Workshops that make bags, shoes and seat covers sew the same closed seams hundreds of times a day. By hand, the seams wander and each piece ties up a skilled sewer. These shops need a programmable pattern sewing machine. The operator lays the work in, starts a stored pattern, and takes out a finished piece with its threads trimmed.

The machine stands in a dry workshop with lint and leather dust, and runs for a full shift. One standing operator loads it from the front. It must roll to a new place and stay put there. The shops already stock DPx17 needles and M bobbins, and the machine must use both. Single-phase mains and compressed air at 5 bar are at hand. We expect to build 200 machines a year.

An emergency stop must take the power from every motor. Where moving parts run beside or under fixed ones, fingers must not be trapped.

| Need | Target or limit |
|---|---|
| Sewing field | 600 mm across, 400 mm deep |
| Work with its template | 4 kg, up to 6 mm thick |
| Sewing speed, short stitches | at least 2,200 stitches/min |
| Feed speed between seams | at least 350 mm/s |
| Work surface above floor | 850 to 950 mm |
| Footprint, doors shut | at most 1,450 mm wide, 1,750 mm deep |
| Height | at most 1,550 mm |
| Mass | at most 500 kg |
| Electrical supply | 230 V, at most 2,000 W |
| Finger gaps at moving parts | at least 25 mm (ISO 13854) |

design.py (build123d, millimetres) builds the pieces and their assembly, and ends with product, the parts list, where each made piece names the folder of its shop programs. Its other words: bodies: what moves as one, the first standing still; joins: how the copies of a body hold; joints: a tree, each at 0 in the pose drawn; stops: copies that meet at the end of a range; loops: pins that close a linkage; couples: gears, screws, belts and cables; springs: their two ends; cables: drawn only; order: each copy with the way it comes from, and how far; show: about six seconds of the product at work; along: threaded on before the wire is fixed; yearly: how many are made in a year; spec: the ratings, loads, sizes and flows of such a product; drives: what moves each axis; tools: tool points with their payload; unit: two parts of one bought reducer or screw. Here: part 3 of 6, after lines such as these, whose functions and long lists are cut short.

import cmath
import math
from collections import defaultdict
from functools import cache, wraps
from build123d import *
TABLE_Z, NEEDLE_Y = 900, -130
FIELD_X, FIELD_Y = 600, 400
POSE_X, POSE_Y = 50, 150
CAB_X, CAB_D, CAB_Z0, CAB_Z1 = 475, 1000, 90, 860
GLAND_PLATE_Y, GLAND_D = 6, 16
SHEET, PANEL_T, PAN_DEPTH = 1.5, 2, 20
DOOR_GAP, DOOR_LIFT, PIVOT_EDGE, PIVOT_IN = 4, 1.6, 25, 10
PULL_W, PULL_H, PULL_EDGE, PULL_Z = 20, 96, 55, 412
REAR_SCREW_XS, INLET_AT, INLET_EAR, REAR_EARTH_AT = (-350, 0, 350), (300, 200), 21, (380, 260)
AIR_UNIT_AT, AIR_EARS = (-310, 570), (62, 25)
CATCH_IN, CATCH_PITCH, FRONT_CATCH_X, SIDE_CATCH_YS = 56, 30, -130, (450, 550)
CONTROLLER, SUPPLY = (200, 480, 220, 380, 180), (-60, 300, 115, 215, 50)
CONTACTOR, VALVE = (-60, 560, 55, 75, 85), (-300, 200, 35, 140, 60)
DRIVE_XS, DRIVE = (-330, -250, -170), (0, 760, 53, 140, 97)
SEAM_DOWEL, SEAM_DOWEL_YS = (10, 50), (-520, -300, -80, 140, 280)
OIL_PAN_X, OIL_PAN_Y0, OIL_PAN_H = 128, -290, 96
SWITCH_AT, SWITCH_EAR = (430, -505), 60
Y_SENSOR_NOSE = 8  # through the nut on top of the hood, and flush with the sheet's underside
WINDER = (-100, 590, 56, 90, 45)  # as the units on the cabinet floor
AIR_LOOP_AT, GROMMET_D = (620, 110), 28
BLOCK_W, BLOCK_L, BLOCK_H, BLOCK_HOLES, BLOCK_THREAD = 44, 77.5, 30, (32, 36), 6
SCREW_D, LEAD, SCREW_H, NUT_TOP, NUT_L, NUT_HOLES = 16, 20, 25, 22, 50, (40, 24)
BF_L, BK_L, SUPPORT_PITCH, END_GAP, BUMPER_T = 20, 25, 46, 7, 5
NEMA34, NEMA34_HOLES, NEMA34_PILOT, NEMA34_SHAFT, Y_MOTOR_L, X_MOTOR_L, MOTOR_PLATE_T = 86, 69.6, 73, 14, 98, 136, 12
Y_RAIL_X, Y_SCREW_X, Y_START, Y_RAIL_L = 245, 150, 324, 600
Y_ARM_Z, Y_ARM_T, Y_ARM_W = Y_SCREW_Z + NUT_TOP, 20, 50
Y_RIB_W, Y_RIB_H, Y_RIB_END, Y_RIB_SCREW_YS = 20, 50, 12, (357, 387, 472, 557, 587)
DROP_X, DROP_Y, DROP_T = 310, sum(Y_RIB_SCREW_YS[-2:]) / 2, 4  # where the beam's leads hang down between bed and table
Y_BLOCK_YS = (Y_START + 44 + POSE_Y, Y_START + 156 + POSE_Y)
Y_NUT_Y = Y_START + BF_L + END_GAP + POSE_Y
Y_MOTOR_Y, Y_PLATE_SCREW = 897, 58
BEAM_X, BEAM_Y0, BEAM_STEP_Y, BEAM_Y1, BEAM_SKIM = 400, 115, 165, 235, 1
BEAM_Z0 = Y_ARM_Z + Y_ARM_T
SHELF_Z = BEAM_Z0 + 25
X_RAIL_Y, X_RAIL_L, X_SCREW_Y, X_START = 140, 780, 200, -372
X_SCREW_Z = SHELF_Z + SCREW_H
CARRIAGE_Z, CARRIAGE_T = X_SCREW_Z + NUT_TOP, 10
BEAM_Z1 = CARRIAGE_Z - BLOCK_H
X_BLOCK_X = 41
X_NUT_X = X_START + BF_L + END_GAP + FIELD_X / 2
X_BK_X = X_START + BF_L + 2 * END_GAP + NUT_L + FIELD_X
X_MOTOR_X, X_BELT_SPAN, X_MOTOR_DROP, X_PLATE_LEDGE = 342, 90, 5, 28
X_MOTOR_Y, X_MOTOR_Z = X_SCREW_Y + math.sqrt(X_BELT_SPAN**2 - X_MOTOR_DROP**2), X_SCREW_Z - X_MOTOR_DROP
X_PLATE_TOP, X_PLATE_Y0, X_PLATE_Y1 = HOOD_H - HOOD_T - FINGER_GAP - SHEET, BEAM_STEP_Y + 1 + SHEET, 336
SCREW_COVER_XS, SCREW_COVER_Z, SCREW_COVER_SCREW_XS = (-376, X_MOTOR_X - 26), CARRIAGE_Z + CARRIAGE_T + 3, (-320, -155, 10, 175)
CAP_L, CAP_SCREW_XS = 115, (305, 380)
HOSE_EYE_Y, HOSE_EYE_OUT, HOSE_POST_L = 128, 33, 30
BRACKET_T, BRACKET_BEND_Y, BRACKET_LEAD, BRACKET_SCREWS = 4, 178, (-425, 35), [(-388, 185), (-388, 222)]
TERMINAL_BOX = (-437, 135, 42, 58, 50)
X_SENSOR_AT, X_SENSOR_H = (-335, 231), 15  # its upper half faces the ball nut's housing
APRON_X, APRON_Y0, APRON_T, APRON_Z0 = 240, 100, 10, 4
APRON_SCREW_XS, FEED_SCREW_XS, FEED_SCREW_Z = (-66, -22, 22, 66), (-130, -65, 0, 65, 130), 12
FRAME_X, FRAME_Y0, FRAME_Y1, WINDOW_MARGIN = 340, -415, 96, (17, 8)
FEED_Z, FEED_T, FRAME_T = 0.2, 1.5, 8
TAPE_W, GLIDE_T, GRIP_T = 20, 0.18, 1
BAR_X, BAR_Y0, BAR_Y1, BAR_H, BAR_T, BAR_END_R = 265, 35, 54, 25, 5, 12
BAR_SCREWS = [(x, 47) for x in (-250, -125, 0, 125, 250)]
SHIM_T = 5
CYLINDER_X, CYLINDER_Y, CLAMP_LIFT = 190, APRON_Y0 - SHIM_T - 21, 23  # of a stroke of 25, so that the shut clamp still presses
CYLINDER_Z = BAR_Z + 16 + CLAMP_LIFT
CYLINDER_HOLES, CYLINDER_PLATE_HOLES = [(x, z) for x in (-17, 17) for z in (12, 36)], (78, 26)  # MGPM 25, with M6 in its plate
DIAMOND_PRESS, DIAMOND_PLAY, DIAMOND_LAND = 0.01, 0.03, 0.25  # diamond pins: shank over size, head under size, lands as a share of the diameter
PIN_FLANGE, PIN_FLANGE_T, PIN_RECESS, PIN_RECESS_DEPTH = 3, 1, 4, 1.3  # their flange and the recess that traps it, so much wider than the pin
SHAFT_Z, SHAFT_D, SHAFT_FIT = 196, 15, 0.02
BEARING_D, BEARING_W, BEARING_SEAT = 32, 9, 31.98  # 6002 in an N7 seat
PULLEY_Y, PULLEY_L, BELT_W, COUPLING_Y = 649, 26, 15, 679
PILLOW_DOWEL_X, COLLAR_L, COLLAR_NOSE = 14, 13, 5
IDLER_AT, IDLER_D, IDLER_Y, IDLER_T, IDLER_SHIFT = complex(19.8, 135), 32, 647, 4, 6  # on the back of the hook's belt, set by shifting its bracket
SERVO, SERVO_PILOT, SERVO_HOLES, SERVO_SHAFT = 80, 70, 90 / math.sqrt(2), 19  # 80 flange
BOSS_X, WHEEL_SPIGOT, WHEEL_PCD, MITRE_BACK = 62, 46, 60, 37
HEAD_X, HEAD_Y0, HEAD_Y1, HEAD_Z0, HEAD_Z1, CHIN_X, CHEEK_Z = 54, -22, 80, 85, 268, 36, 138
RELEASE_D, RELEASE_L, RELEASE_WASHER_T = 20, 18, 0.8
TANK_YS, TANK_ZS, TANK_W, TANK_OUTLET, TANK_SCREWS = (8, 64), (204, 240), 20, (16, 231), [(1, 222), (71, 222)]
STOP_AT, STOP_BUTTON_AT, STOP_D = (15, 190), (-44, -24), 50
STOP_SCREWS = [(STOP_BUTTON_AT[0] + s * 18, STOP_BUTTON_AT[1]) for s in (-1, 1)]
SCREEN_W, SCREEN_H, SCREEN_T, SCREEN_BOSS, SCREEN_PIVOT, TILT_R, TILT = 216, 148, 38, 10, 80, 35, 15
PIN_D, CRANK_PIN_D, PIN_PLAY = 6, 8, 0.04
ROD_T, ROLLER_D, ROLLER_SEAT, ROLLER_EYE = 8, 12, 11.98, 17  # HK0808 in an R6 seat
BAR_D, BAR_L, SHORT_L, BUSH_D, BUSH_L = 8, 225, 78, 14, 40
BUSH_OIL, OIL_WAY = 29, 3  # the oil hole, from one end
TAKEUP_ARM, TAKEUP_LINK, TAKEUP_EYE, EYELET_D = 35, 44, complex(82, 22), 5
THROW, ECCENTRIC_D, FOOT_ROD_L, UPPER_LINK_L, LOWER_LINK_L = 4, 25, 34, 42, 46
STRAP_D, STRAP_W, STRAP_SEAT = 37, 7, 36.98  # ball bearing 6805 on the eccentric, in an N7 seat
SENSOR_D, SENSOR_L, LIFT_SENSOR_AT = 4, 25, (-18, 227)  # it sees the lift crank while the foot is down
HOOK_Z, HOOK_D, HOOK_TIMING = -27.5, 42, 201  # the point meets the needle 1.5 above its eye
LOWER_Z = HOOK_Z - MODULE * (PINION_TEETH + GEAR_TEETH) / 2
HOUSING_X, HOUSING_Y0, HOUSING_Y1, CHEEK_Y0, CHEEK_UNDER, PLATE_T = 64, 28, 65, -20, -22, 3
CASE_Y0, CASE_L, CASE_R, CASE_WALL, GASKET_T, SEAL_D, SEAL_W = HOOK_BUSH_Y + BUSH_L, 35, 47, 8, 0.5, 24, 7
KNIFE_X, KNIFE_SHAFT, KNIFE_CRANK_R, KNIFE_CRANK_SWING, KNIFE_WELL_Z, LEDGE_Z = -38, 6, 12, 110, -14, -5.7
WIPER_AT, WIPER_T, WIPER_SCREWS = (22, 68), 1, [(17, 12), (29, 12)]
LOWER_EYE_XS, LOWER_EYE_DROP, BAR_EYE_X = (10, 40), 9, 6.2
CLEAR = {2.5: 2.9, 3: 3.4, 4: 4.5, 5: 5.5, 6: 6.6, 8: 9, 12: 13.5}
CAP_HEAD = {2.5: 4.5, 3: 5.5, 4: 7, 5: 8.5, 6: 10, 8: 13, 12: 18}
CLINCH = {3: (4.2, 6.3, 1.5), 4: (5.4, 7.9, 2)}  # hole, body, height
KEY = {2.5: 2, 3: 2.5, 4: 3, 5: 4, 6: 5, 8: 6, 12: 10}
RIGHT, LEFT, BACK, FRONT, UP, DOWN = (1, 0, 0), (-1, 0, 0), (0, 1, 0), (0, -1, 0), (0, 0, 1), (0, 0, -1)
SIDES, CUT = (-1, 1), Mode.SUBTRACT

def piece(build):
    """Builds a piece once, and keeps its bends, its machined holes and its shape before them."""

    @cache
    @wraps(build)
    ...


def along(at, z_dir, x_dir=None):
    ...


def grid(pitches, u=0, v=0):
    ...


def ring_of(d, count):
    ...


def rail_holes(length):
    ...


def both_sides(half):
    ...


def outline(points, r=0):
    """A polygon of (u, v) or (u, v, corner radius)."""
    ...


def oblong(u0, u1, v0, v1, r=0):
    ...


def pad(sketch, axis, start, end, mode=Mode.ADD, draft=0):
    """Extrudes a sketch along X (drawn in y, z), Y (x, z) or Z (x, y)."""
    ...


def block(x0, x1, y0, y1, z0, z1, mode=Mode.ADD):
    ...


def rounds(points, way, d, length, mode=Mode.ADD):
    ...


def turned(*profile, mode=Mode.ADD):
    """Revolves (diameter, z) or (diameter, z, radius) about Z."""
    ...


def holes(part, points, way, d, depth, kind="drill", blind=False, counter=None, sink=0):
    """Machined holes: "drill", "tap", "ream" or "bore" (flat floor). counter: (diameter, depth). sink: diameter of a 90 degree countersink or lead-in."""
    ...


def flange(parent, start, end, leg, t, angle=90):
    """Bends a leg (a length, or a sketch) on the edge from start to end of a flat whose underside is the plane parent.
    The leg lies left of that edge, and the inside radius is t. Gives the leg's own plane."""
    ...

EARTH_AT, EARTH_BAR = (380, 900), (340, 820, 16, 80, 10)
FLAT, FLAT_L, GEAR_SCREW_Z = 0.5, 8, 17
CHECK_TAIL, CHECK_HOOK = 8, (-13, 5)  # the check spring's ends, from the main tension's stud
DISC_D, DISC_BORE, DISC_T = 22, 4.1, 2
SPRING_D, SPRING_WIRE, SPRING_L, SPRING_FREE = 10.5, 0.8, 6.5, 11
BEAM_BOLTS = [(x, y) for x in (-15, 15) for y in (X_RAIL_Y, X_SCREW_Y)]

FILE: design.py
Y_BLOCK_SCREWS = [spot for y in Y_BLOCK_YS for spot in grid(BLOCK_HOLES, 0, y)]
Y_NUT_SCREWS = grid(NUT_HOLES, Y_SCREW_X - Y_RAIL_X, Y_NUT_Y + 30)
Y_RIB_SCREWS = [(0, y) for y in Y_RIB_SCREW_YS]


@piece
def make_y_arm():
    """The right arm."""
    half, tab, rear = Y_ARM_W / 2, Y_SCREW_X - Y_RAIL_X - 29, Y_BLOCK_YS[1] + 30
    with BuildPart() as p:
        pad(outline([(-half, BEAM_Y0 + 5), (half, BEAM_Y0 + 5), (half, rear), (-half, rear), (-half, Y_NUT_Y + 52, 15), (tab, Y_NUT_Y + 52), (tab, Y_NUT_Y + 8), (-half, Y_NUT_Y + 8, 15)], 5), "Z", 0, Y_ARM_T)
        holes(p, [(x, y, Y_ARM_T) for x, y in Y_BLOCK_SCREWS + Y_NUT_SCREWS], DOWN, CLEAR[5], Y_ARM_T)
        holes(p, [(x, y, Y_ARM_T) for x, y in BEAM_BOLTS + Y_RIB_SCREWS], DOWN, 6, Y_ARM_T, "tap")
    return p.part


@piece
def make_y_rib():
    """Stiffens a Y arm where it reaches out from its guide blocks."""
    with BuildPart() as p:
        block(-Y_RIB_W / 2, Y_RIB_W / 2, Y_RIB_SCREW_YS[0] - Y_RIB_END, Y_RIB_SCREW_YS[-1] + Y_RIB_END, -Y_RIB_H / 2, Y_RIB_H / 2)
        holes(p, [(x, y, Y_RIB_H / 2) for x, y in Y_RIB_SCREWS], DOWN, CLEAR[6], Y_RIB_H)
    return p.part


@piece
def make_lead_bracket():
    """Lies on a Y rib, and holds the gland from which a lead hangs."""
    reach = DROP_X - Y_RAIL_X
    with BuildPart() as p:
        pad(outline([(-10, -24), (10, -24), (reach + 15, -15), (reach + 15, 15), (10, 24), (-10, 24)], 5), "Z", 0, DROP_T)
        rounds([(0, y - DROP_Y, 0) for y in Y_RIB_SCREW_YS[-2:]], UP, CLEAR[6], DROP_T, CUT)
        rounds([(reach, 0, 0)], UP, GLAND_D + 0.3, DROP_T, CUT)
    return p.part


def stepper_seat(p, u, v):
    holes(p, [(u, v, MOTOR_PLATE_T)], DOWN, NEMA34_PILOT, MOTOR_PLATE_T, "bore", sink=NEMA34_PILOT + 1)  # NEMA 34
    holes(p, [(x, y, MOTOR_PLATE_T) for x, y in grid((NEMA34_HOLES, NEMA34_HOLES), u, v)], DOWN, 5, MOTOR_PLATE_T, "tap")


@piece
def make_y_motor_plate():
    ear = Y_PLATE_SCREW + 7
    with BuildPart() as p:
        pad(outline(both_sides([(42, -43), (42, -SCREW_H, 4.5), (ear, -SCREW_H), (ear, -5), (43, -5, 4.5), (43, 43)]), 2), "Z", 0, MOTOR_PLATE_T)
        stepper_seat(p, 0, 0)
        holes(p, [(s * Y_PLATE_SCREW, -5, MOTOR_PLATE_T / 2) for s in SIDES], FRONT, CLEAR[6], SCREW_H - 5)
    return p.part


X_COVER_SCREW_X, X_COVER_SCREW_Z = X_MOTOR_X + MOTOR_PLATE_T / 2, 90  # in its front and its rear wall


@piece
def make_x_motor_plate():
    """Its origin is on the ball screw, and the motor lies toward -x."""
    top, edge, front, rear, low = X_PLATE_TOP - X_SCREW_Z, X_SCREW_Y - BEAM_Y1 - 8, X_SCREW_Y - X_PLATE_Y0, X_SCREW_Y - X_PLATE_Y1, -44 - X_MOTOR_DROP
    with BuildPart() as p:
        pad(outline([(front, -SCREW_H), (front, X_PLATE_LEDGE), (edge, X_PLATE_LEDGE, 4.5), (edge, top), (rear, top), (rear, low), (edge, low), (edge, -SCREW_H, 4.5)], 2), "Z", 0, MOTOR_PLATE_T)
        stepper_seat(p, X_SCREW_Y - X_MOTOR_Y, -X_MOTOR_DROP)
        holes(p, [(0, 0, MOTOR_PLATE_T)], DOWN, 26, MOTOR_PLATE_T, "bore")
        holes(p, [(s * 22, X_PLATE_LEDGE, MOTOR_PLATE_T / 2) for s in SIDES], FRONT, CLEAR[6], X_PLATE_LEDGE + SCREW_H)  # wide on their M5 screws, to tension the belt
        holes(p, [(front, X_COVER_SCREW_Z - X_SCREW_Z, MOTOR_PLATE_T / 2)], LEFT, 4, 8, "tap")
        holes(p, [(rear, X_COVER_SCREW_Z - X_SCREW_Z, MOTOR_PLATE_T / 2)], RIGHT, 4, 8, "tap", True)
    return p.part


@piece
def make_bumper():
    with BuildPart() as p:
        pad(outline(both_sides([(8.5, 9, 6), (8.5, -14), (14, -14), (14, 16)]), 1), "Z", 0, BUMPER_T)
    return p.part


def beam_section():
    """As extruded, with stock on the seats of the rail and the ball screw."""
    with BuildSketch() as section:
        add(outline([(BEAM_Y0, BEAM_Z0), (BEAM_Y1, BEAM_Z0), (BEAM_Y1, SHELF_Z + BEAM_SKIM), (BEAM_STEP_Y, SHELF_Z + BEAM_SKIM), (BEAM_STEP_Y, BEAM_Z1 + BEAM_SKIM), (BEAM_Y0, BEAM_Z1 + BEAM_SKIM)], 1))
        add(oblong(BEAM_Y0 + 6, BEAM_STEP_Y - 6, BEAM_Z0 + 6, BEAM_Z1 - 11, 2), mode=CUT)
        add(oblong(BEAM_STEP_Y, BEAM_Y1 - 6, BEAM_Z0 + 6, SHELF_Z - 10, 2), mode=CUT)
    return section.sketch


X_SUPPORT_SCREWS = [(x, X_SCREW_Y + k * SUPPORT_PITCH / 2) for k in SIDES for x in (X_START + BF_L / 2, X_BK_X + 6, X_BK_X + BK_L - 6)]
X_PLATE_SCREWS = [(X_MOTOR_X + MOTOR_PLATE_T / 2, X_SCREW_Y + s * 22) for s in SIDES]
X_RAIL_SCREWS = [(x - X_RAIL_L / 2, X_RAIL_Y) for x in rail_holes(X_RAIL_L)]
CAP_Z, SCREW_COVER_SCREW_Z, STRIP_SCREW_Z = (BEAM_Z0 + BEAM_Z1) / 2, BEAM_Z0 + 10.5, BEAM_Z1 - 6


@piece
def make_beam():
    bolts = [(s * Y_RAIL_X + x, y) for s in SIDES for x, y in BEAM_BOLTS]
    with BuildPart() as p:
        pad(beam_section(), "X", -BEAM_X, BEAM_X)
        block(-BEAM_X, BEAM_X, BEAM_Y0, BEAM_Y1, BEAM_Z1, BEAM_Z1 + BEAM_SKIM, CUT)
        block(-BEAM_X, BEAM_X, BEAM_STEP_Y, BEAM_Y1, SHELF_Z, BEAM_Z1, CUT)
        holes(p, [(x, y, BEAM_Z0) for x, y in bolts], UP, CLEAR[6], 6)
        holes(p, [(x, y, BEAM_Z1 if y < BEAM_STEP_Y else SHELF_Z) for x, y in bolts], DOWN, 11, 11)
        holes(p, [(x, y, BEAM_Z1) for x, y in X_RAIL_SCREWS], DOWN, 5, 11, "tap")
        holes(p, [(x, y, SHELF_Z) for x, y in X_SUPPORT_SCREWS], DOWN, 6, 10, "tap")
        holes(p, [(x, y, SHELF_Z) for x, y in X_PLATE_SCREWS + BRACKET_SCREWS], DOWN, 5, 10, "tap")
        holes(p, [(*X_SENSOR_AT, SHELF_Z)], DOWN, 3, 7, "tap", True)
        holes(p, [(s * x, BEAM_Y0, CAP_Z) for s in SIDES for x in CAP_SCREW_XS], BACK, 4, 6, "tap")
        holes(p, [(x, BEAM_Y1, SCREW_COVER_SCREW_Z) for x in SCREW_COVER_SCREW_XS], FRONT, 4, 6, "tap")
        holes(p, [(x, BEAM_STEP_Y, STRIP_SCREW_Z) for x in SCREW_COVER_SCREW_XS], FRONT, 4, 8, "tap", True)
    return p.part


@piece
def make_beam_cap():
    """Wraps a front corner of the beam, which is its origin."""
    half, t = (BEAM_Z1 - BEAM_Z0) / 2 - 0.5, SHEET
    with BuildPart() as p:
        pad(outline([(-CAP_L, -half, 3), (0, -half), (0, half), (-CAP_L, half, 3)]), "Z", 0, t)
        flange(Plane.XY, (0, half), (0, -half), BEAM_STEP_Y - BEAM_Y0 - 2 * t, t, -90)
        rounds([(x - BEAM_X, 0, 0) for x in CAP_SCREW_XS], UP, CLEAR[4], t, CUT)
        rounds([(t, 0, BEAM_Y0 - HOSE_EYE_Y)], RIGHT, CLEAR[4], t, CUT)
    return p.part


HOSE_SADDLE_AT = (392, 104)  # on the X drive cover's front wall


@piece
def make_x_drive_cover():
    t = SHEET
    x0, x1, y0, y1, drop = X_MOTOR_X - 24, BEAM_X, X_PLATE_Y0 + t, X_PLATE_Y1 - t, X_PLATE_TOP - t
    with BuildPart() as p:
        pad(oblong(x0, x1, y0, y1), "Z", 0, t)
        for start, end, hem_z in (((x1 - 1, y0), (x0, y0), SHELF_Z + 1), ((x0, y1), (x1 - 1, y1), 6), ((x1, y1 - 1), (x1, y0 + 1), 6)):
            flange(Plane.XY, start, end, drop - hem_z, t, -90)
        rounds([(X_COVER_SCREW_X, y, X_COVER_SCREW_Z - X_PLATE_TOP) for y in (X_PLATE_Y0 - t, X_PLATE_Y1)], BACK, CLEAR[4], t, CUT)
        rounds([(HOSE_SADDLE_AT[0], X_PLATE_Y0, HOSE_SADDLE_AT[1] - X_PLATE_TOP)], FRONT, CLINCH[4][0], t, CUT)
    return p.part


@piece
def make_x_screw_cover():
    """Stands on the beam's rear face, and reaches forward over the ball screw."""
    t, (x0, x1) = SHEET, SCREW_COVER_XS
    with BuildPart() as p:
        pad(outline([(x0, BEAM_STEP_Y, 4), (x1, BEAM_STEP_Y, 4), (x1, BEAM_Y1 - t), (x0, BEAM_Y1 - t)]), "Z", 0, t)
        flange(Plane.XY, (x0, BEAM_Y1 - t), (x1, BEAM_Y1 - t), SCREW_COVER_Z - t - BEAM_Z0 - 2, t, -90)
        rounds([(x, BEAM_Y1, SCREW_COVER_SCREW_Z - SCREW_COVER_Z) for x in SCREW_COVER_SCREW_XS], BACK, CLEAR[4], t, CUT)
    return p.part


@piece
def make_x_screw_strip():
    """Closes the ball screw's front, up to the carriage plate."""
    with BuildPart() as p:
        pad(oblong(*SCREW_COVER_XS, SHELF_Z + 3, CARRIAGE_Z - 2, 4), "Z", 0, SHEET)
        rounds([(x, STRIP_SCREW_Z, 0) for x in SCREW_COVER_SCREW_XS], UP, CLEAR[4], SHEET, CUT)
    return p.part


BOX_SCREWS = [(TERMINAL_BOX[0] + s * 14, TERMINAL_BOX[1] + 27) for s in SIDES]

@piece
def make_cable_bracket():
    x0, x1, t = -456, -400, BRACKET_T
    with BuildPart() as p:
        pad(outline([(-468, BEAM_Y0 - 2), (-407, BEAM_Y0 - 2), (-407, 166), (-378, 166), (-378, BEAM_Y1), (x1 + t, BEAM_Y1), (x1 + t, 174, 1), (x1, 174, 1), (x1, BRACKET_BEND_Y, 0), (x0, BRACKET_BEND_Y, 0), (x0, 172, 1), (-468, 172)], 3), "Z", 0, t)
        flange(Plane.XY, (x0, BRACKET_BEND_Y), (x1, BRACKET_BEND_Y), outline([(0, 0), (x1 - x0, 0), (x1 - x0, 90, 4), (0, 90, 4)]), t)
        rounds([(x, y, 0) for x, y in BRACKET_SCREWS], UP, CLEAR[5], t, CUT)
        rounds([(BRACKET_LEAD[0], BRACKET_BEND_Y, BRACKET_LEAD[1])], BACK, GROMMET_D, 2 * t, CUT)
        holes(p, [(x, y, t) for x, y in BOX_SCREWS], DOWN, 4, t, "tap")
    return p.part


X_BLOCK_SCREWS = [spot for s in SIDES for spot in grid(BLOCK_HOLES[::-1], s * X_BLOCK_X, X_RAIL_Y)]
X_NUT_SCREWS, APRON_SCREWS = grid(NUT_HOLES[::-1], X_NUT_X + 30, X_SCREW_Y), [(x, APRON_Y0 + APRON_T / 2) for x in APRON_SCREW_XS]
CARRIAGE_X, CARRIAGE_SADDLE_Y = 80, 112


@piece
def make_carriage_plate():
    half, neck, tail = CARRIAGE_X, BEAM_STEP_Y - 2, X_SCREW_Y + 28
    with BuildPart() as p:
        pad(outline([(-half, APRON_Y0), (half, APRON_Y0), (half, neck), (X_NUT_X + 52, neck, 8), (X_NUT_X + 52, tail), (X_NUT_X + 8, tail), (X_NUT_X + 8, neck, 8), (-half, neck)], 3), "Z", 0, CARRIAGE_T)
        holes(p, [(x, y, CARRIAGE_T) for x, y in X_BLOCK_SCREWS + APRON_SCREWS], DOWN, CLEAR[5], CARRIAGE_T)
        holes(p, [(x, y, CARRIAGE_T) for x, y in X_NUT_SCREWS], DOWN, CLEAR[5], CARRIAGE_T, counter=(10, 5))
        holes(p, [(-half, CARRIAGE_SADDLE_Y, CARRIAGE_T / 2)], RIGHT, 4, 7.5, "tap", True)
    return p.part


@piece
def make_apron():
    with BuildPart() as p:
        pad(oblong(-APRON_X, APRON_X, APRON_Z0, CARRIAGE_Z, 5), "Y", 0, APRON_T)
        holes(p, [(s * CYLINDER_X + x, 0, CYLINDER_Z + z) for s in SIDES for x, z in CYLINDER_HOLES], BACK, 5, APRON_T, "tap")
        holes(p, [(x, 0, FEED_SCREW_Z) for x in FEED_SCREW_XS], BACK, 4, APRON_T, "tap")
        holes(p, [(x, APRON_T / 2, CARRIAGE_Z) for x in APRON_SCREW_XS], DOWN, 5, 12, "tap", True)
    return p.part


@piece
def make_cylinder_shim():
    with BuildPart() as p:
        pad(oblong(-40, 40, 2, 44, 3), "Z", 0, SHIM_T)
        rounds([(x, z, 0) for x, z in CYLINDER_HOLES], UP, CLEAR[5], SHIM_T, CUT)
    return p.part


def sewing_window(wider=0):
    x, y, middle = FIELD_X / 2 + WINDOW_MARGIN[0] + wider, FIELD_Y / 2 + WINDOW_MARGIN[1] + wider, NEEDLE_Y + POSE_Y - FIELD_Y / 2
    return oblong(-x, x, middle - y, middle + y, 5 + wider)


@piece
def make_feed_plate():
    edge = APRON_Y0 - 2 * FEED_T
    with BuildPart() as p:
        pad(outline(both_sides([(FRAME_X, FRAME_Y0, 10), (FRAME_X, edge - 10, 10), (APRON_X, edge - 10, 3), (APRON_X, edge)])), "Z", 0, FEED_T)
        pad(sewing_window(), "Z", 0, FEED_T, CUT)
        flange(Plane.XY, (-APRON_X, edge), (APRON_X, edge), 17, FEED_T)
        rounds([(x, edge, FEED_SCREW_Z - FEED_Z) for x in FEED_SCREW_XS], BACK, CLEAR[5], 5, CUT)  # wide on their M4 screws, to lay the plate on the table
    return p.part


CYLINDER_PLATE_SCREWS = [spot for s in SIDES for spot in grid(CYLINDER_PLATE_HOLES, s * CYLINDER_X, CYLINDER_Y)]


@piece
def make_clamp_frame():
    """Drawn flat, as it lies when shut; lifted, its front hangs 10 lower"""
    with BuildPart() as p:
        pad(outline(both_sides([(FRAME_X, FRAME_Y0), (FRAME_X, BAR_Y0 + 20), (BAR_X, FRAME_Y1)]), 10), "Z", 0, FRAME_T)
        pad(sewing_window(), "Z", 0, FRAME_T, CUT)
        holes(p, [(x, y, FRAME_T) for x, y in BAR_SCREWS], DOWN, 4, FRAME_T, "tap")
        holes(p, [(x, y, 0) for x, y in CYLINDER_PLATE_SCREWS], UP, CLEAR[6], FRAME_T, sink=13.6)
    return p.part


def bar_section():
    return outline([(BAR_Y0, 0), (BAR_Y1, 0), (BAR_Y1, BAR_T), (BAR_Y0 + BAR_T, BAR_T, 2), (BAR_Y0 + BAR_T, BAR_H, 2), (BAR_Y0, BAR_H, 2)], 0.5)


def bar_front():
    return outline(both_sides([(BAR_X, 0), (BAR_X, BAR_H, BAR_END_R)]))


@piece
def make_clamp_bar():
    with BuildPart() as p:
        pad(bar_section(), "X", -BAR_X, BAR_X)
        pad(bar_front(), "Y", BAR_Y0, BAR_Y1, Mode.INTERSECT)
        holes(p, [(x, y, 0) for x, y in BAR_SCREWS], UP, CLEAR[4], BAR_T)
    return p.part


# ---------------------------------------------------------------- Standard parts


def hexagon(flats):
    return outline(ring_of(flats / math.cos(math.pi / 6), 6))


def shank(d, length):
    lead = min(0.12 * d, 0.6)
    return [(0, -length), (d - 2 * lead, -length), (d, lead - length)]


@cache
def make_cap_screw(d, length):
    head = CAP_HEAD[d]
    with BuildPart() as p:
        turned(*shank(d, length), (d, 0), (head, 0), (head, 0.9 * d), (0.9 * head, d), (0, d))
        pad(hexagon(KEY[d]), "Z", 0.45 * d, d, CUT)
    return p.part


@cache
def make_button_screw(d, length):
    head, high = 1.9 * d if d < 6 else 10.5, 0.55 * d
    with BuildPart() as p:
        turned(*shank(d, length), (d, 0), (head, 0), (head, 0.15 * high), (0.8 * head, 0.6 * high), (0.45 * head, high), (0, high))
        pad(hexagon(0.6 * d), "Z", 0.2 * d, high, CUT)
    return p.part


@cache
def make_countersunk_screw(d, length):
    with BuildPart() as p:
        turned(*shank(d, length), (d, -0.62 * d), (2.24 * d, 0), (0, 0))
        pad(hexagon(0.6 * d), "Z", -0.44 * d, 0, CUT)
    return p.part


@cache
def make_set_screw(d, length):
    with BuildPart() as p:
        turned(*shank(d, length), (d, 0), (0, 0))
        pad(hexagon(d / 2), "Z", -0.39 * length, 0, CUT)
    return p.part


SHOULDER_THREAD, SHOULDER_PLAY = {6: (4, 5), 8: (6, 10)}, {6: PIN_PLAY, 8: 0.01}  # in bronze, and under needle rollers


@cache
def make_shoulder_screw(d, length):
    thread, deep = SHOULDER_THREAD[d]
    with BuildPart() as p:
        turned(*shank(thread, deep), (thread, 0), (d - SHOULDER_PLAY[d], 0), (d - SHOULDER_PLAY[d], length), (1.5 * d, length), (1.5 * d, length + 3), (0, length + 3))
        pad(hexagon(d / 2), "Z", length + 0.8, length + 3, CUT)
    return p.part


@cache
def make_dowel(d, length):
    with BuildPart() as p:
        turned((0, 0), (0.8 * d, 0), (d, 0.1 * d), (d, length - 0.1 * d), (0.8 * d, length), (0, length))
    return p.part


@cache
def make_diamond_pin(d, length, shank):
    """Its head is relieved along x, toward the round dowel, and takes up 0.06 each way in the distance of their holes."""
    root, rim, head, neck = d + DIAMOND_PRESS, d + PIN_FLANGE, d - DIAMOND_PLAY, shank + PIN_FLANGE_T
    with BuildPart() as p:
        turned((0, 0), (0.8 * d, 0), (root, 0.1 * d), (root, shank), (rim, shank), (rim, neck), (head, neck), (head, length - 0.1 * d), (0.8 * d, length), (0, length))
        for s in SIDES:
            land, waist = s * DIAMOND_LAND * d / 2, s * 0.4 * d
            pad(outline([(land, -d / 2), (waist, 0), (land, d / 2), (s * d, d / 2), (s * d, -d / 2)]), "Z", neck, length, CUT)
    return p.part


@cache
def make_coach_screw():
    with BuildPart() as p:
        turned((0, -30), (1, -30), (6, -24), (6, 0), (0, 0))
        pad(hexagon(10), "Z", 0, 4)
    return p.part


@cache
def make_tapping_screw():
    with BuildPart() as p:
        turned((0, -25), (0.8, -25), (4.2, -21.6), (4.2, 0), (8, 0), (8, 2), (5.2, 3.5), (0, 3.5))
        pad(hexagon(3), "Z", 1.6, 3.5, CUT)
    return p.part


def sleeve(bore, d, z0, z1):
    with BuildPart() as p:
        turned((bore, z0), (d, z0), (d, z1), (bore, z1))
    return p.part


def nut(d, flats, high):
    with BuildPart() as p:
        pad(hexagon(flats), "Z", 0, high)
        turned((d, 0), (flats - 0.1, 0), (1.2 * flats, 0.08 * flats), (1.2 * flats, high - 0.08 * flats), (flats - 0.1, high), (d, high), mode=Mode.INTERSECT)
    return p.part


@cache
def make_door_washer():
    return sleeve(6.4, 12, 0, DOOR_LIFT)


@cache
def make_plain_washer():
    return sleeve(5.3, 10, 0, 1)


LEVELLING_WASHER_T, LEVELLING_NUT_H = 2.5, 10.8


@cache
def make_levelling_washer():
    return sleeve(13, 24, 0, LEVELLING_WASHER_T)


@cache
def make_levelling_nut():
    return nut(12, 18, LEVELLING_NUT_H)


def threaded_rod(d, length):
    with BuildPart() as p:
        turned(*shank(d, length), (d, 0), (0, 0))
    return p.part


@cache
def make_levelling_stud():
    return threaded_rod(12, 75)


def clinch_nut(d):
    hole, body, high = CLINCH[d]
    with BuildPart() as p:
        turned((d, -0.9), (hole, -0.9), (hole, 0), (body, 0), (body, high), (d, high))
    return p.part


@cache
def make_clinch_nut():
    return clinch_nut(4)


@cache
def make_small_clinch_nut():
    return clinch_nut(3)


@cache
def make_earth_stud():
    with BuildPart() as p:
        turned((0, 0), (4, 0), (4, 9.5), (3, 10), (0, 10))
    return p.part


@cache
def make_cable_gland():
    with BuildPart() as p:
        turned((0, -8), (GLAND_D, -8), (GLAND_D, 0), (15.2, 0), (15.2, 5.5), (21.2, 5.5), (21.2, 19), (15.2, 25), (0, 25))
        pad(hexagon(19), "Z", 0, 3.5)
        rounds([(0, 0, -8)], UP, 10, 33, CUT)
    return p.part


@cache
def make_gland_nut():
    return nut(GLAND_D, 24, 8)


TIE_Z = 9


@cache
def make_tie_mount():
    with BuildPart() as p:
        pad(oblong(-9.5, 9.5, -9.5, 9.5, 2), "Z", 0, 3.5)
        rounds([(-1.8, 0, TIE_Z)], RIGHT, 12.4, 3.6)
        rounds([(-1.8, 0, TIE_Z)], RIGHT, 10, 3.6, CUT)
    return p.part


SADDLE_Z, SADDLE_T, SADDLE_TIE = 10.5, 2, -7


@cache
def make_tie_saddle():
    """Its screw is the origin; its tie is drawn open, round a cable along x"""
    with BuildPart() as p:
        pad(oblong(SADDLE_TIE - 3, 5, -4.5, 4.5, 1), "Z", 0, SADDLE_T)
        block(SADDLE_TIE - 2.5, SADDLE_TIE + 2.5, -3, 3, SADDLE_T, 3.5)
        rounds([(SADDLE_TIE - 1.8, 0, SADDLE_Z)], RIGHT, 15, 3.6)
        rounds([(SADDLE_TIE - 1.8, 0, SADDLE_Z)], RIGHT, 13, 3.6, CUT)
        rounds([(0, 0, 0)], UP, CLEAR[4], SADDLE_T, CUT)
    return p.part


@cache
def make_hose_eye():
    with BuildPart() as p:
        turned(*shank(4, 7), (4, 0), (10, 0), (10, 3), (5, 5), (5, HOSE_EYE_OUT - 12), (0, HOSE_EYE_OUT - 12))
        with Locations(along((0, 0, HOSE_EYE_OUT), BACK, RIGHT)):
            Torus(12, 3)
    return p.part


@cache
def make_crank_pin_bearing():
    return sleeve(CRANK_PIN_D, ROLLER_D, 0, ROD_T)


@cache
def make_strap_outer_ring():
    return sleeve(29.4, STRAP_D, 0, STRAP_W)


@cache
def make_strap_inner_ring():
    return sleeve(ECCENTRIC_D, 28.8, 0, STRAP_W)


@cache
def make_shaft_collar():
    with BuildPart() as p:
        turned((SHAFT_D, 0), (20, 0), (20, COLLAR_NOSE), (30, COLLAR_NOSE), (30, COLLAR_L), (SHAFT_D, COLLAR_L))
        rounds([(0, 0, COLLAR_L - 4)], RIGHT, 5, 15, CUT)
    return p.part


@cache
def make_oil_seal():
    with BuildPart() as p:
        turned((SHAFT_D, 0), (SEAL_D, 0), (SEAL_D, SEAL_W), (SHAFT_D + 2, SEAL_W), (SHAFT_D, 1))
    return p.part


@cache
def make_takeup_eyelet():
    with BuildPart() as p:
        turned((2.5, 0, 1), (EYELET_D, 0), (EYELET_D, ROD_T), (2.5, ROD_T, 1))
    return p.part


@cache
def make_seam_dowel():
    return make_dowel(*SEAM_DOWEL)


@cache
def make_check_spring():
    """Takes up the thread that the lever gives before the needle is in the work."""
    wire, coil, (x, y) = 0.6, 9, CHECK_HOOK
    arm = math.hypot(x, y)
    with BuildPart() as p:
        add(sleeve(coil - wire - 0.1, coil + wire + 0.1, 0, 2.8))
        rounds([(coil / 2 - 0.1, 0.7, 0.4)], RIGHT, wire, CHECK_TAIL - coil / 2 + 0.5)
        rounds([(CHECK_TAIL, 0.7, 0.4)], DOWN, wire - 0.02, 2.2)
        rounds([(x / arm * coil / 2, y / arm * coil / 2, 2.4)], (x / arm, y / arm, 0), wire, arm - coil / 2 + 0.4)
        rounds([(x, y, 2.4)], UP, wire - 0.02, 6)
        rounds([(x, y - 0.4, 8.4)], BACK, wire, 3)
    return p.part


@cache
def make_needle_bar_guide():
    with BuildPart() as p:
        rounds([(0, 0, 0)], UP, BAR_D + 1.2, 2.5)
        pad(oblong(0, BAR_EYE_X + 1.6, -1.6, 1.6, 1), "Z", 0, 0.6)
        rounds([(0, 0, 0)], UP, BAR_D - PIN_PLAY, 2.5, CUT)
        rounds([(BAR_EYE_X, 0, 0)], UP, 1.8, 0.6, CUT)
        block(-BAR_D, 0, -1, 1, 0, 2.5, CUT)
    return p.part


def tape(t):
    """Four lengths round the sewing window, drawn as one"""
    with BuildPart() as p:
        pad(sewing_window(TAPE_W + 1.5), "Z", 0, t)
        pad(sewing_window(1.5), "Z", 0, t, CUT)
    return p.part


@cache
def make_glide_tape():
    return tape(GLIDE_T)


@cache
def make_grip_tape():
    return tape(GRIP_T)


@cache
def make_oil_felt():
    with BuildPart() as p:
        block(5 - OIL_PAN_X, OIL_PAN_X - 5, OIL_PAN_Y0 + 5, -10, 0, 3)
    return p.part


@cache
def make_wave_washer():
    return sleeve(6.4, 12, 0, 0.5)


@cache
def make_toothed_washer():
    return sleeve(4.3, 8, 0, 0.5)


@cache
def make_earth_lug():
    with BuildPart() as p:
        turned((4.3, 0), (8, 0), (8, 0.8), (4.3, 0.8))
        block(-2, 2, 3, 9, 0, 0.8)
        rounds([(0, 8, 2.4)], BACK, 4.6, 10)
    return p.part


@cache
def make_end_bearing():
    return sleeve(10, 26, 0, 8)


@cache
def make_thrust_bearing():
    """A matched pair."""
    return sleeve(12, 28, 0, 16)


@cache
def make_lock_nut():
    return nut(4, 7, 3.2)


@cache
def make_sensor_nut():
    return nut(12, 18, 6)


@cache
def make_tension_nut():
    with BuildPart() as p:
        turned((4, 0), (8, 0), (8, 5.2), (16, 5.2), (16, 9.2), (4, 9.2))
    return p.part


@cache
def make_tension_stud():
    return threaded_rod(4, 30)


def standoff(d, flats, length, male, female):
    with BuildPart() as p:
        pad(hexagon(flats), "Z", 0, length)
        turned(*shank(d, male), (d, 0), (0, 0))
        rounds([(0, 0, length)], DOWN, d, female, CUT)
    return p.part


@cache
def make_standoff():
    return standoff(3, 5.5, 5, 5, 4.3)


@cache
def make_hose_post():
    return standoff(4, 8, HOSE_POST_L, 6, 8)


@cache
def make_bearing_outer_ring():
    return sleeve(21, BEARING_D, 0, BEARING_W)


@cache
def make_bearing_inner_ring():
    return sleeve(SHAFT_D, 20.4, 0, BEARING_W)


def grommet(t):
    d = GROMMET_D
    with BuildPart() as p:
        turned((d - 6, -2), (d + 1, -2), (d + 3, 0), (d, 0), (d, t), (d + 4, t), (d + 2, t + 2), (d - 6, t + 2))
    return p.part


@cache
def make_grommet():
    return grommet(2)


@cache
def make_thick_grommet():
    return grommet(BRACKET_T)


@cache
def make_face_plug():
    with BuildPart() as p:
        turned((0, -5.5), (11, -5.5), (13, -3), (12, -3), (12, 0), (17, 0), (15, 2), (0, 2))
    return p.part


WICK_L, SMALL_WICK_L = -PLATE_T - HOOK_Z - BUSH_D / 2 - 0.02, 30


@cache
def make_oil_wick():
    """Its tip is pushed through the bush's oil hole."""
    with BuildPart() as p:
        turned((0, -2.9), (OIL_WAY, -2.9), (OIL_WAY, 0), (6, 0), (6, WICK_L), (0, WICK_L))
    return p.part


@cache
def make_small_oil_wick():
    return sleeve(0, OIL_WAY, 0, SMALL_WICK_L)


@cache
def make_thread_cone():
    with BuildPart() as p:
        turned((10.4, 0), (56, 0), (56, 4), (30, 84), (18, 84), (18, 88), (10.4, 88))
    return p.part


# ---------------------------------------------------------------- Bought units

CASTER_H, CASTER_WHEEL, CASTER_TRAIL = CAB_Z0, 63, 20
CASTER_AXLE = CASTER_WHEEL / 2 - CASTER_H


@cache
def make_caster_fork():
    with BuildPart() as p:
        turned((0, -15), (52, -15), (52, -6, 3), (30, -5), (30, 0), (12, 0), (12, 20), (0, 20))
        pad(outline([(-22, -12), (30, -12), (CASTER_TRAIL + 11, CASTER_AXLE - 9, 6), (CASTER_TRAIL - 11, CASTER_AXLE - 9, 6)]), "Y", -17, 17)
        block(-30, 40, -14, 14, -70, -15, CUT)
        block(24, 62, -11, 11, -15, -12)  # brake pedal
        rounds([(CASTER_TRAIL, -20, CASTER_AXLE)], BACK, 8, 40)
    return p.part


@cache
def make_caster_wheel():
    with BuildPart() as p:
        turned((8, -13), (CASTER_WHEEL, -13, 5), (CASTER_WHEEL, 13, 5), (8, 13))
    return p.part


FOOT_SOLE_T, FOOT_STUD_Z, FOOT_STUD_L = 12, 24, 80


@cache
def make_stand_foot():
    """Drawn as it meets the floor; from there it lifts the wheels, or goes up 20 to let them roll."""
    top = FOOT_STUD_Z + FOOT_STUD_L
    with BuildPart() as p:
        turned((0, FOOT_SOLE_T), (46, FOOT_SOLE_T), (46, FOOT_SOLE_T + 4), (12, FOOT_SOLE_T + 4), (12, top - 0.6), (10.8, top), (0, top))
        pad(hexagon(17), "Z", FOOT_SOLE_T + 4, FOOT_STUD_Z)
    return p.part


@cache
def make_foot_sole():
    return sleeve(0, 50, 0, FOOT_SOLE_T)


EARTH_WAYS = range(-33, 34, 11)


@cache
def make_earth_bar():
    with BuildPart() as p:
        add(eared_case(EARTH_BAR, []))
        rounds([(0, y, EARTH_BAR[4]) for y in EARTH_WAYS], UP, 6, 3)
    return p.part


@cache
def make_door_catch():
    reach = CATCH_IN - SHEET
    with BuildPart() as p:
        block(-21, 21, -9, 9, 0, 3)
        pad(outline([(9, 0), (9, 20), (-reach, 20), (-reach, 7), (-9, 7), (-9, 0)]), "X", -9, 9)
        rounds([(s * CATCH_PITCH / 2, 0, 0) for s in SIDES], UP, CLEAR[4], 3, CUT)
    return p.part


@cache
def make_door_pull():
    x, y = PULL_W / 2 - 0.1, PULL_H / 2 - 0.1
    with BuildPart() as p:
        pad(oblong(-x - 3, x + 3, -y - 3, y + 3, 5), "Z", -2, 0)
        pad(oblong(-x, x, -y, y, 2), "Z", 0, 14)
        pad(outline(both_sides([(x + 0.5, SHEET), (x, SHEET + 3)])), "Y", -10, 10)
        pad(oblong(1.2 - x, x - 1.2, 1.2 - y, y - 1.2, 2), "Z", -2, 12.8, CUT)
        block(x - 6, x, -y, y, -2, 0)  # the lip that the fingers hook behind
    return p.part


AIR_XS, AIR_Y = (-27, 30), -38


@cache
def make_air_unit():
    with BuildPart() as p:
        block(-70, 70, -2, 0, 15, 35)
        block(-20, 20, AIR_Y, 0, 15, 20)
        for x in AIR_XS:
            pad(oblong(x - 22, x + 22, AIR_Y - 21, AIR_Y + 21, 6), "Z", -22, 20)
        rounds([(-70, AIR_Y, 0)], RIGHT, 16, 134)  # G1/4 inlet and outlet
        rounds([(AIR_XS[1], AIR_Y, 20)], UP, 16, 20)
        rounds([(s * AIR_EARS[0], 0, AIR_EARS[1]) for s in SIDES], FRONT, CLEAR[4], 2, CUT)
    return p.part


@cache
def make_air_knob():
    with BuildPart() as p:
        turned((0, 0), (42, 0), (42, 18), (36, 22), (36, 60, 4), (0, 60))
    return p.part


@cache
def make_air_gauge():
    with BuildPart() as p:
        turned((0, 0), (14, 0), (14, 4), (42, 4), (42, 22), (38, 22), (38, 20), (0, 20))
    return p.part


@cache
def make_air_bowl():
    with BuildPart() as p:
        turned((0, -84), (9, -84), (9, -68), (34, -68, 11), (34, 0), (30, 0), (30, -66, 9), (0, -66))
    return p.part


@cache
def make_power_switch():
    with BuildPart() as p:
        pad(oblong(-52, 52, -30, 30, 5), "Z", -48, 0)
        pad(oblong(-SWITCH_EAR - 8, SWITCH_EAR + 8, -10, 10, 4), "Z", -3, 0)
        rounds([(s * SWITCH_EAR, 0, 0) for s in SIDES], DOWN, 5, 3, CUT)
    return p.part


def switch_button():
    with BuildPart() as p:
        pad(oblong(-17, 17, -11, 11, 3), "Y", 0, -9)
    return p.part


@cache
def make_off_button():
    return switch_button()


@cache
def make_on_button():
    return switch_button()


@cache
def make_mains_inlet():
    with BuildPart() as p:
        pad(oblong(-26, 26, -16, 16, 4), "Z", -3, 0)
        pad(oblong(-16, 16, -12, 12, 1), "Z", 0, 26)
        block(-14, 14, -10, 10, -3, 18, CUT)
        for x, y in ((-6.5, -4), (6.5, -4), (0, 4)):
            block(x - 2.5, x + 2.5, y - 1, y + 1, 3, 18)
        rounds([(s * INLET_EAR, 0, 0) for s in SIDES], DOWN, CLEAR[3], 3, CUT)
    return p.part


@cache
def make_pedal_base():
    with BuildPart() as p:
        pad(oblong(-130, 130, -85, 85, 10), "Z", 0, 8)
        pad(oblong(50, 85, 4, 60, 4), "X", -120, 120)
    return p.part


@cache
def make_pedal_treadle():
    with BuildPart() as p:
        pad(outline([(-75, 0), (50, 0), (50, 34), (-75, 16, 6)]), "X", -45, 45)
    return p.part


def eared_case(unit, sockets):
    """A case with a fixing ear at each end, and keyed sockets on top."""
    x, y, high = unit[2] / 2, unit[3] / 2, unit[4]
    with BuildPart() as p:
        block(-x, x, -y, y, 0, high)
        block(-x + 4, x - 4, -y - 16, y + 16, 0, 3)
        rounds([(0, s * (y + 9), 0) for s in SIDES], UP, CLEAR[4], 3, CUT)
        for u, v in sockets:
            pad(outline([(u - 7, v - 10), (u + 7, v - 10), (u + 7, v + 6), (u + 3, v + 10), (u - 7, v + 10)]), "Z", high, high + SOCKET_H)
    return p.part


SOCKET_H = 10
CONTROLLER_SOCKETS = [(u, v) for u in (-80, 80) for v in range(-160, 161, 40)]
DRIVE_SOCKETS = [(0, -48), (0, 0), (0, 48)]
CONTACTOR_SOCKETS, SUPPLY_SOCKETS = [(-12, -25), (12, -25), (12, 25), (-12, 0)], [(u, 90) for u in (-42, -14, 14, 42)]


@cache
def make_controller():
    return eared_case(CONTROLLER, CONTROLLER_SOCKETS)


@cache
def make_feed_supply():
    return eared_case(SUPPLY, SUPPLY_SOCKETS)


@cache
def make_contactor():
    return eared_case(CONTACTOR, CONTACTOR_SOCKETS)


@cache
def make_feed_drive():
    return eared_case(DRIVE, DRIVE_SOCKETS)


VALVE_SOCKETS = [(0, v) for v in (-56, -28, 0, 28, 56)]


@cache
def make_clamp_valve():
    return eared_case(VALVE, VALVE_SOCKETS)


@cache
def make_terminal_box():
    x, y = TERMINAL_BOX[3] / 2, TERMINAL_BOX[2] / 2
    with BuildPart() as p:
        pad(oblong(-x, x, -y, y, 4), "Z", 0, TERMINAL_BOX[4])
        block(-22, 22, 0, y + 12, 0, 3)
        rounds([(u - TERMINAL_BOX[0], v - TERMINAL_BOX[1], 0) for u, v in BOX_SCREWS], UP, CLEAR[4], 3, CUT)
    return p.part


@cache
def make_x_home_sensor():
    with BuildPart() as p:
        block(-5, 20, -4, 4, 0, X_SENSOR_H)
        rounds([(0, 0, 0)], UP, 3.2, X_SENSOR_H, CUT)
    return p.part


@cache
def make_y_home_sensor():
    with BuildPart() as p:
        turned((0, -Y_SENSOR_NOSE), (12, -Y_SENSOR_NOSE), (12, 12), (16, 12), (16, 30), (8, 36), (0, 36))
        pad(hexagon(18), "Z", 0, 6)
    return p.part


@cache
def make_crank_sensor():
    return sleeve(0, SENSOR_D, 0, SENSOR_L)


@cache
def make_bobbin_winder():
    with BuildPart() as p:
        add(eared_case(WINDER, []))
        for y, d, high in ((20, 28, 3), (20, 6, 16), (-25, 16, 5), (-25, 8, 14)):  # spindle for an M bobbin, and tension
            rounds([(0, y, WINDER[4])], UP, d, high)
    return p.part


@cache
def make_oil_tank():
    """Its back is x = 0; the wicks leave through the spout, above the oil."""
    (y0, y1), (z0, z1), (front, z), (rear, _) = TANK_YS, TANK_ZS, *TANK_SCREWS
    with BuildPart() as p:
        pad(oblong(y0, y1, z0, z1, 4), "X", -TANK_W, 0)
        pad(oblong(front - 6, rear + 6, z - 6, z + 6, 3), "X", -2, 0)
        rounds([(0, *TANK_OUTLET)], RIGHT, 8, 7)
        rounds([(-TANK_W / 2, y1 - 12, z1)], UP, 12, 5)  # filler cap
        pad(oblong(y0 + 2, y1 - 2, z0 + 2, z1 - 2, 2), "X", 2 - TANK_W, -2, CUT)
        rounds([(-2, *TANK_OUTLET)], RIGHT, 6, 9, CUT)
        rounds([(0, y, z) for y, z in TANK_SCREWS], LEFT, CLEAR[4], 2, CUT)
    return p.part


SPRING_SEAT, DISC_LIFT = PANEL_T + 3.2 + 2 * DISC_T, round(SPRING_L - 5.2, 1)  # over an ISO 4032 nut, under a DIN 466 nut's collar
TENSION_POST_L = 25


@cache
def make_release_solenoid():
    """Its hollow post is slit for the bridge of the release washer."""
    with BuildPart() as p:
        turned((0, -RELEASE_L), (RELEASE_D, -RELEASE_L), (RELEASE_D, 0), (4, 0), (4, TENSION_POST_L - 0.5), (3, TENSION_POST_L), (0, TENSION_POST_L))
        turned((0, -14), (8.1, -14), (8.1, -3), (1.6, -3), (1.6, TENSION_POST_L), (0, TENSION_POST_L), mode=CUT)
        block(-3, 3, -0.5, 0.5, SPRING_SEAT - 1, TENSION_POST_L, CUT)
    return p.part


@cache
def make_release_pin():
    with BuildPart() as p:
        turned((0, -13), (8, -13), (8, -4.5), (1.5, -4.5), (1.5, SPRING_SEAT), (0, SPRING_SEAT))
    return p.part


@cache
def make_release_washer():
    """The pin pushes on its bridge, and lifts the spring off the discs."""
    with BuildPart() as p:
        add(sleeve(4.2, 12, 0, RELEASE_WASHER_T))
        block(-3, 3, -0.4, 0.4, 0, RELEASE_WASHER_T)
    return p.part


@cache
def make_stop_box():
    x, z = STOP_BUTTON_AT
    with BuildPart() as p:
        pad(oblong(x - 28, x + 28, z - 28, z + 28, 5), "Y", -STOP_D / 2, STOP_D / 2)
        rounds([(u, STOP_D / 2, v) for u, v in STOP_SCREWS], FRONT, 4, 10, CUT)
    return p.part


@cache
def make_stop_button():
    with BuildPart() as p:
        turned((0, 0), (22, 0), (22, 12), (34, 12), (34, 22, 6), (0, 22))
    return p.part


SCREEN_SCREWS = [(s, z) for s in SIDES for z in (0, -TILT_R)]
DISPLAY = (-77, 77, -36, 52)


@cache
def make_touch_panel():
    x, low = SCREEN_W / 2 - SCREEN_BOSS, 8 - SCREEN_PIVOT
    with BuildPart() as p:
        pad(outline(both_sides([(x, low, 10), (x, low + SCREEN_H - 6, 12), (0, low + SCREEN_H + 4, 800)])), "Y", -SCREEN_T / 2, SCREEN_T / 2)
        fillet(p.faces().sort_by(Axis.Y)[0].edges() + p.faces().sort_by(Axis.Y)[-1].edges(), 5)
        pad(oblong(*DISPLAY), "Y", -SCREEN_T / 2, 4 - SCREEN_T / 2, CUT)
        block(x - 10, x, -3, 3, 30, 44, CUT)  # USB socket
        pad(oblong(-9, 9, -TILT_R - 9, 9, 8), "X", -SCREEN_W / 2, SCREEN_W / 2)
        for s, z in SCREEN_SCREWS:
            rounds([(s * SCREEN_W / 2, 0, z)], (-s, 0, 0), 6, 12, CUT)
    return p.part


@cache
def make_display():
    with BuildPart() as p:
        pad(oblong(*DISPLAY), "Y", 2 - SCREEN_T / 2, 4 - SCREEN_T / 2)
    return p.part


def flanged_motor(size, length, pitch, pilot, shaft):
    """Its mounting face is z = 0; the corners behind the flange are relieved for the screws, and the sockets look to -x."""
    half = size / 2
    with BuildPart() as p:
        pad(oblong(-half, half, -half, half, 4), "Z", -length, 0)
        for x, y in grid((pitch + 16, pitch + 16)):
            pad(oblong(x - 15, x + 15, y - 15, y + 15, 6), "Z", -length, -10, CUT)
        rounds([(0, 0, 0)], UP, pilot - 0.04, 2)
        block(-half - 8, -half, -14, 14, 4 - length, 22 - length)
        rounds([(x, y, 0) for x, y in grid((pitch, pitch))], DOWN, CLEAR[5], 10, CUT)
        rounds([(0, 0, 2)], DOWN, shaft + 0.1, 43, CUT)
    return p.part


def flatted_shaft(d, z0, z1):
    """With a flat on +x for a set screw."""
    with BuildPart() as p:
        add(sleeve(0, d, z0, z1))
        block(d / 2 - FLAT, d, -d, d, 7, z1, CUT)
    return p.part


@cache
def make_x_motor():
    return flanged_motor(NEMA34, X_MOTOR_L, NEMA34_HOLES, NEMA34_PILOT, NEMA34_SHAFT)


MOTOR_KEY, SCREW_KEY = (5, 9), (3, 6.2)  # DIN 6885 keys: width, and height over the axis


@cache
def make_x_motor_shaft():
    with BuildPart() as p:
        add(sleeve(0, NEMA34_SHAFT, -40, 32))
        block(-MOTOR_KEY[0] / 2, MOTOR_KEY[0] / 2, 0, MOTOR_KEY[1], 6, 31)
    return p.part


@cache
def make_feed_motor():
    return flanged_motor(NEMA34, Y_MOTOR_L, NEMA34_HOLES, NEMA34_PILOT, NEMA34_SHAFT)


@cache
def make_feed_motor_shaft():
    return sleeve(0, NEMA34_SHAFT, -40, 32)


SERVO_L, SERVO_KEY = 175, 12


SERVO_PLUG_X, SERVO_PLUG_OUT = 7, SERVO / 2 + 17


@cache
def make_servo():
    """With its angled plugs for power and encoder."""
    with BuildPart() as p:
        add(flanged_motor(SERVO, SERVO_L, SERVO_HOLES, SERVO_PILOT, SERVO_SHAFT))
        for s in SIDES:
            block(-SERVO_PLUG_OUT - 6, -SERVO / 2 - 8, s * SERVO_PLUG_X - 6, s * SERVO_PLUG_X + 6, -SERVO_L, 22 - SERVO_L)
    return p.part


@cache
def make_servo_shaft():
    with BuildPart() as p:
        add(sleeve(0, SERVO_SHAFT, -40, 35))
        block(-3, 3, 0, SERVO_KEY, 10, 32)  # DIN 6885 key 6x6
    return p.part


GEARED_L = 80


def small_stepper(size, length, pitch, thread, shaft):
    half = size / 2
    with BuildPart() as p:
        pad(oblong(-half, half, -half, half, size / 14), "Z", -length, 0)
        rounds([(0, 0, 0)], UP, 21.96, 2)
        rounds([(x, y, 0) for x, y in grid((pitch, pitch))], DOWN, thread, 6, CUT)
        rounds([(0, 0, 2)], DOWN, shaft + 0.1, 23, CUT)
    return p.part


@cache
def make_lift_motor():
    return small_stepper(42, GEARED_L, 31, 3, 8)


@cache
def make_lift_motor_shaft():
    return flatted_shaft(8, -20, 26)


@cache
def make_trimmer_motor():
    return small_stepper(28, GEARED_L, 23, 2.5, KNIFE_SHAFT)


@cache
def make_trimmer_motor_shaft():
    return flatted_shaft(KNIFE_SHAFT, -20, 17)


@cache
def make_wiper_solenoid():
    """Its origin is on the armature's face."""
    top = HEAD_Z0 - WIPER_AT[1]
    with BuildPart() as p:
        turned((0, -28), (26, -28), (26, -5.5), (6.1, -5.5), (6.1, -21), (0, -21))
        block(-6, 6, 10, top, -28, -5.5)
        block(-13, 13, top - 3, top, -39, -5.5)
        rounds([(x - WIPER_AT[0], top, HEAD_Y0 - y) for x, y in WIPER_SCREWS], FRONT, CLEAR[3], 3, CUT)
    return p.part


@cache
def make_wiper_armature():
    with BuildPart() as p:
        turned((0, -20), (6, -20), (6, -5), (20, -5), (20, 0), (0, 0))
        rounds([(s * 5, 0, 0) for s in SIDES], DOWN, 3, 5, CUT)
    return p.part


MAIN_COUPLING, FEED_COUPLING = (40, 50, 5), (32, 40, 4)  # diameter, length, screws


def clamp_screws(d, length, screw):
    return [(0.35 * d, 1 + screw, k * length) for k in (0.175, 0.825)]


def coupling(d, length, screw, bore0, bore1, key=0):
    with BuildPart() as p:
        turned((bore0, 0), (d, 0), (d, 0.35 * length), (d - 4, 0.35 * length), (d - 4, 0.65 * length), (d, 0.65 * length), (d, length), (bore1, length), (bore1, length / 2), (bore0, length / 2))
        for z0, z1 in ((0, 0.35 * length), (0.65 * length, length)):
            block(0, d, -0.5, 0.5, z0, z1, CUT)
        seats = clamp_screws(d, length, screw)
        rounds(seats, BACK, CAP_HEAD[screw] + 0.4, d, CUT)
        rounds(seats, FRONT, CLEAR[screw], 1 + screw, CUT)
        rounds(seats, FRONT, screw, d, CUT)
        if key:
            block(-key - 0.2, 0, -3, 3, length / 2, length, CUT)
    return p.part


@cache
def make_main_coupling():
    return coupling(*MAIN_COUPLING, SHAFT_D - SHAFT_FIT, SERVO_SHAFT, SERVO_KEY)


@cache
def make_feed_coupling():
    return coupling(*FEED_COUPLING, 10, NEMA34_SHAFT)


def pulley_d(teeth):
    return teeth * 5 / math.pi - 1.14  # HTD 5M


HUB_SCREW = (10.5, 5, 4)


def pulley(teeth, hub, bore, key=None):
    """Its hub has a set screw, or a keyway and a slit that a screw draws shut."""
    d = pulley_d(teeth)
    with BuildPart() as p:
        turned((bore, 0), (hub, 0), (hub, 8), (d + 6, 8), (d + 6, 9), (d, 9), (d, PULLEY_L - 1), (d + 6, PULLEY_L - 1), (d + 6, PULLEY_L), (bore, PULLEY_L))
        rounds([(x, y, 9) for x, y in ring_of(d - 1.2, teeth)], UP, 3, PULLEY_L - 10, CUT)
        if key:
            block(-key[1] - 0.2, 0, -key[0] / 2, key[0] / 2, 0, PULLEY_L, CUT)
            block(0, hub, -0.5, 0.5, 0, 8, CUT)
            block(0, hub, 0, hub, 7.5, 8, CUT)
            rounds([HUB_SCREW], BACK, CAP_HEAD[4] + 0.4, hub, CUT)
            rounds([HUB_SCREW], FRONT, CLEAR[4], HUB_SCREW[1], CUT)
            rounds([HUB_SCREW], FRONT, 4, hub, CUT)
        else:
            rounds([(0, 0, 4)], RIGHT, 5, hub / 2, CUT)
    return p.part


@cache
def make_shaft_pulley():
    return pulley(30, 32, SHAFT_D)


@cache
def make_motor_pulley():
    return pulley(24, 30, NEMA34_SHAFT, MOTOR_KEY)


@cache
def make_screw_pulley():
    return pulley(24, 30, 10, SCREW_KEY)

def belt_loop(wheels, out):
    """Runs anticlockwise round wheels of (centre, radius), so far outside them; an idler on its back has a negative radius."""
    wheels = [(centre, r + out) for centre, r in wheels]
    xy = lambda spot: (spot.real, spot.imag)
    sides = [(b - a) / abs(b - a) * cmath.rect(1, -math.acos((ra - rb) / abs(b - a))) for (a, ra), (b, rb) in zip(wheels, wheels[1:] + wheels[:1])]
    with BuildSketch() as sketch:
        with BuildLine():
            for k, (centre, r) in enumerate(wheels):
                last, last_r = wheels[k - 1]
                Line(xy(last + last_r * sides[k - 1]), xy(centre + r * sides[k - 1]))
                TangentArc(xy(centre + r * sides[k - 1]), xy(centre + r * sides[k]), tangent=xy(1j * sides[k - 1]))
        make_face()
    return sketch.sketch


BELT_T = 1.8


def belt(*wheels):
    """The belt's back, without its teeth"""
    with BuildPart() as p:
        pad(belt_loop(wheels, BELT_T), "Z", 9.5, 9.5 + BELT_W)
        pad(belt_loop(wheels, 0), "Z", 9.5, 9.5 + BELT_W, CUT)
    return p.part


@cache
def make_hook_belt():
    r = pulley_d(30) / 2
    return belt((0j, r), (SHAFT_Z - LOWER_Z, r), (complex(IDLER_AT.imag - LOWER_Z, IDLER_AT.real), -IDLER_D / 2 - BELT_T))


@cache
def make_x_belt():
    return belt((0j, pulley_d(24) / 2), (X_BELT_SPAN, pulley_d(24) / 2))


IDLER_ZS = (PULLEY_Y + 8 - IDLER_Y, PULLEY_Y + PULLEY_L - IDLER_Y)


@cache
def make_idler_stud():
    z0, z1 = IDLER_ZS[0] - 0.05, IDLER_ZS[1] + 0.05
    with BuildPart() as p:
        turned(*shank(6, IDLER_T + 1), (6, 0), (14, 0), (14, z0), (12, z0), (12, z1), (14, z1), (14, z1 + 2), (0, z1 + 2))
        pad(hexagon(5), "Z", z1 - 2, z1 + 2, CUT)
    return p.part


@cache
def make_idler_roller():
    return sleeve(12.04, IDLER_D, *IDLER_ZS)


def mitre_gear(bore):
    """Module 2, 20 teeth; the cone's apex is the origin."""
    pitch, toe, slant = 20, 0.68, math.sqrt(0.5)
    flank = both_sides([(1.8, -3), (1.75, -1.5), (1.45, 0), (1.08, 1), (0.6, 2)])
    ends = [Wire.make_polygon([Vector(pitch + h * slant, w, pitch - h * slant) * k for w, h in flank]) for k in (toe, 1)]
    root = (2 * (pitch - 2.5 * slant), pitch + 2.5 * slant)
    with BuildPart() as p:
        turned((bore, root[1] * 0.66), (root[0] * 0.66, root[1] * 0.66), (root[0] * 1.01, root[1] * 1.01), (root[0] * 1.01, 24), (32, 24), (32, MITRE_BACK), (bore, MITRE_BACK))
        with PolarLocations(0, 20):
            add(Solid.make_loft(ends, True))
        rounds([(0, 0, 30)], RIGHT, 5, 16, CUT)
    return p.part


@cache
def make_shaft_mitre_gear():
    return mitre_gear(SHAFT_D)
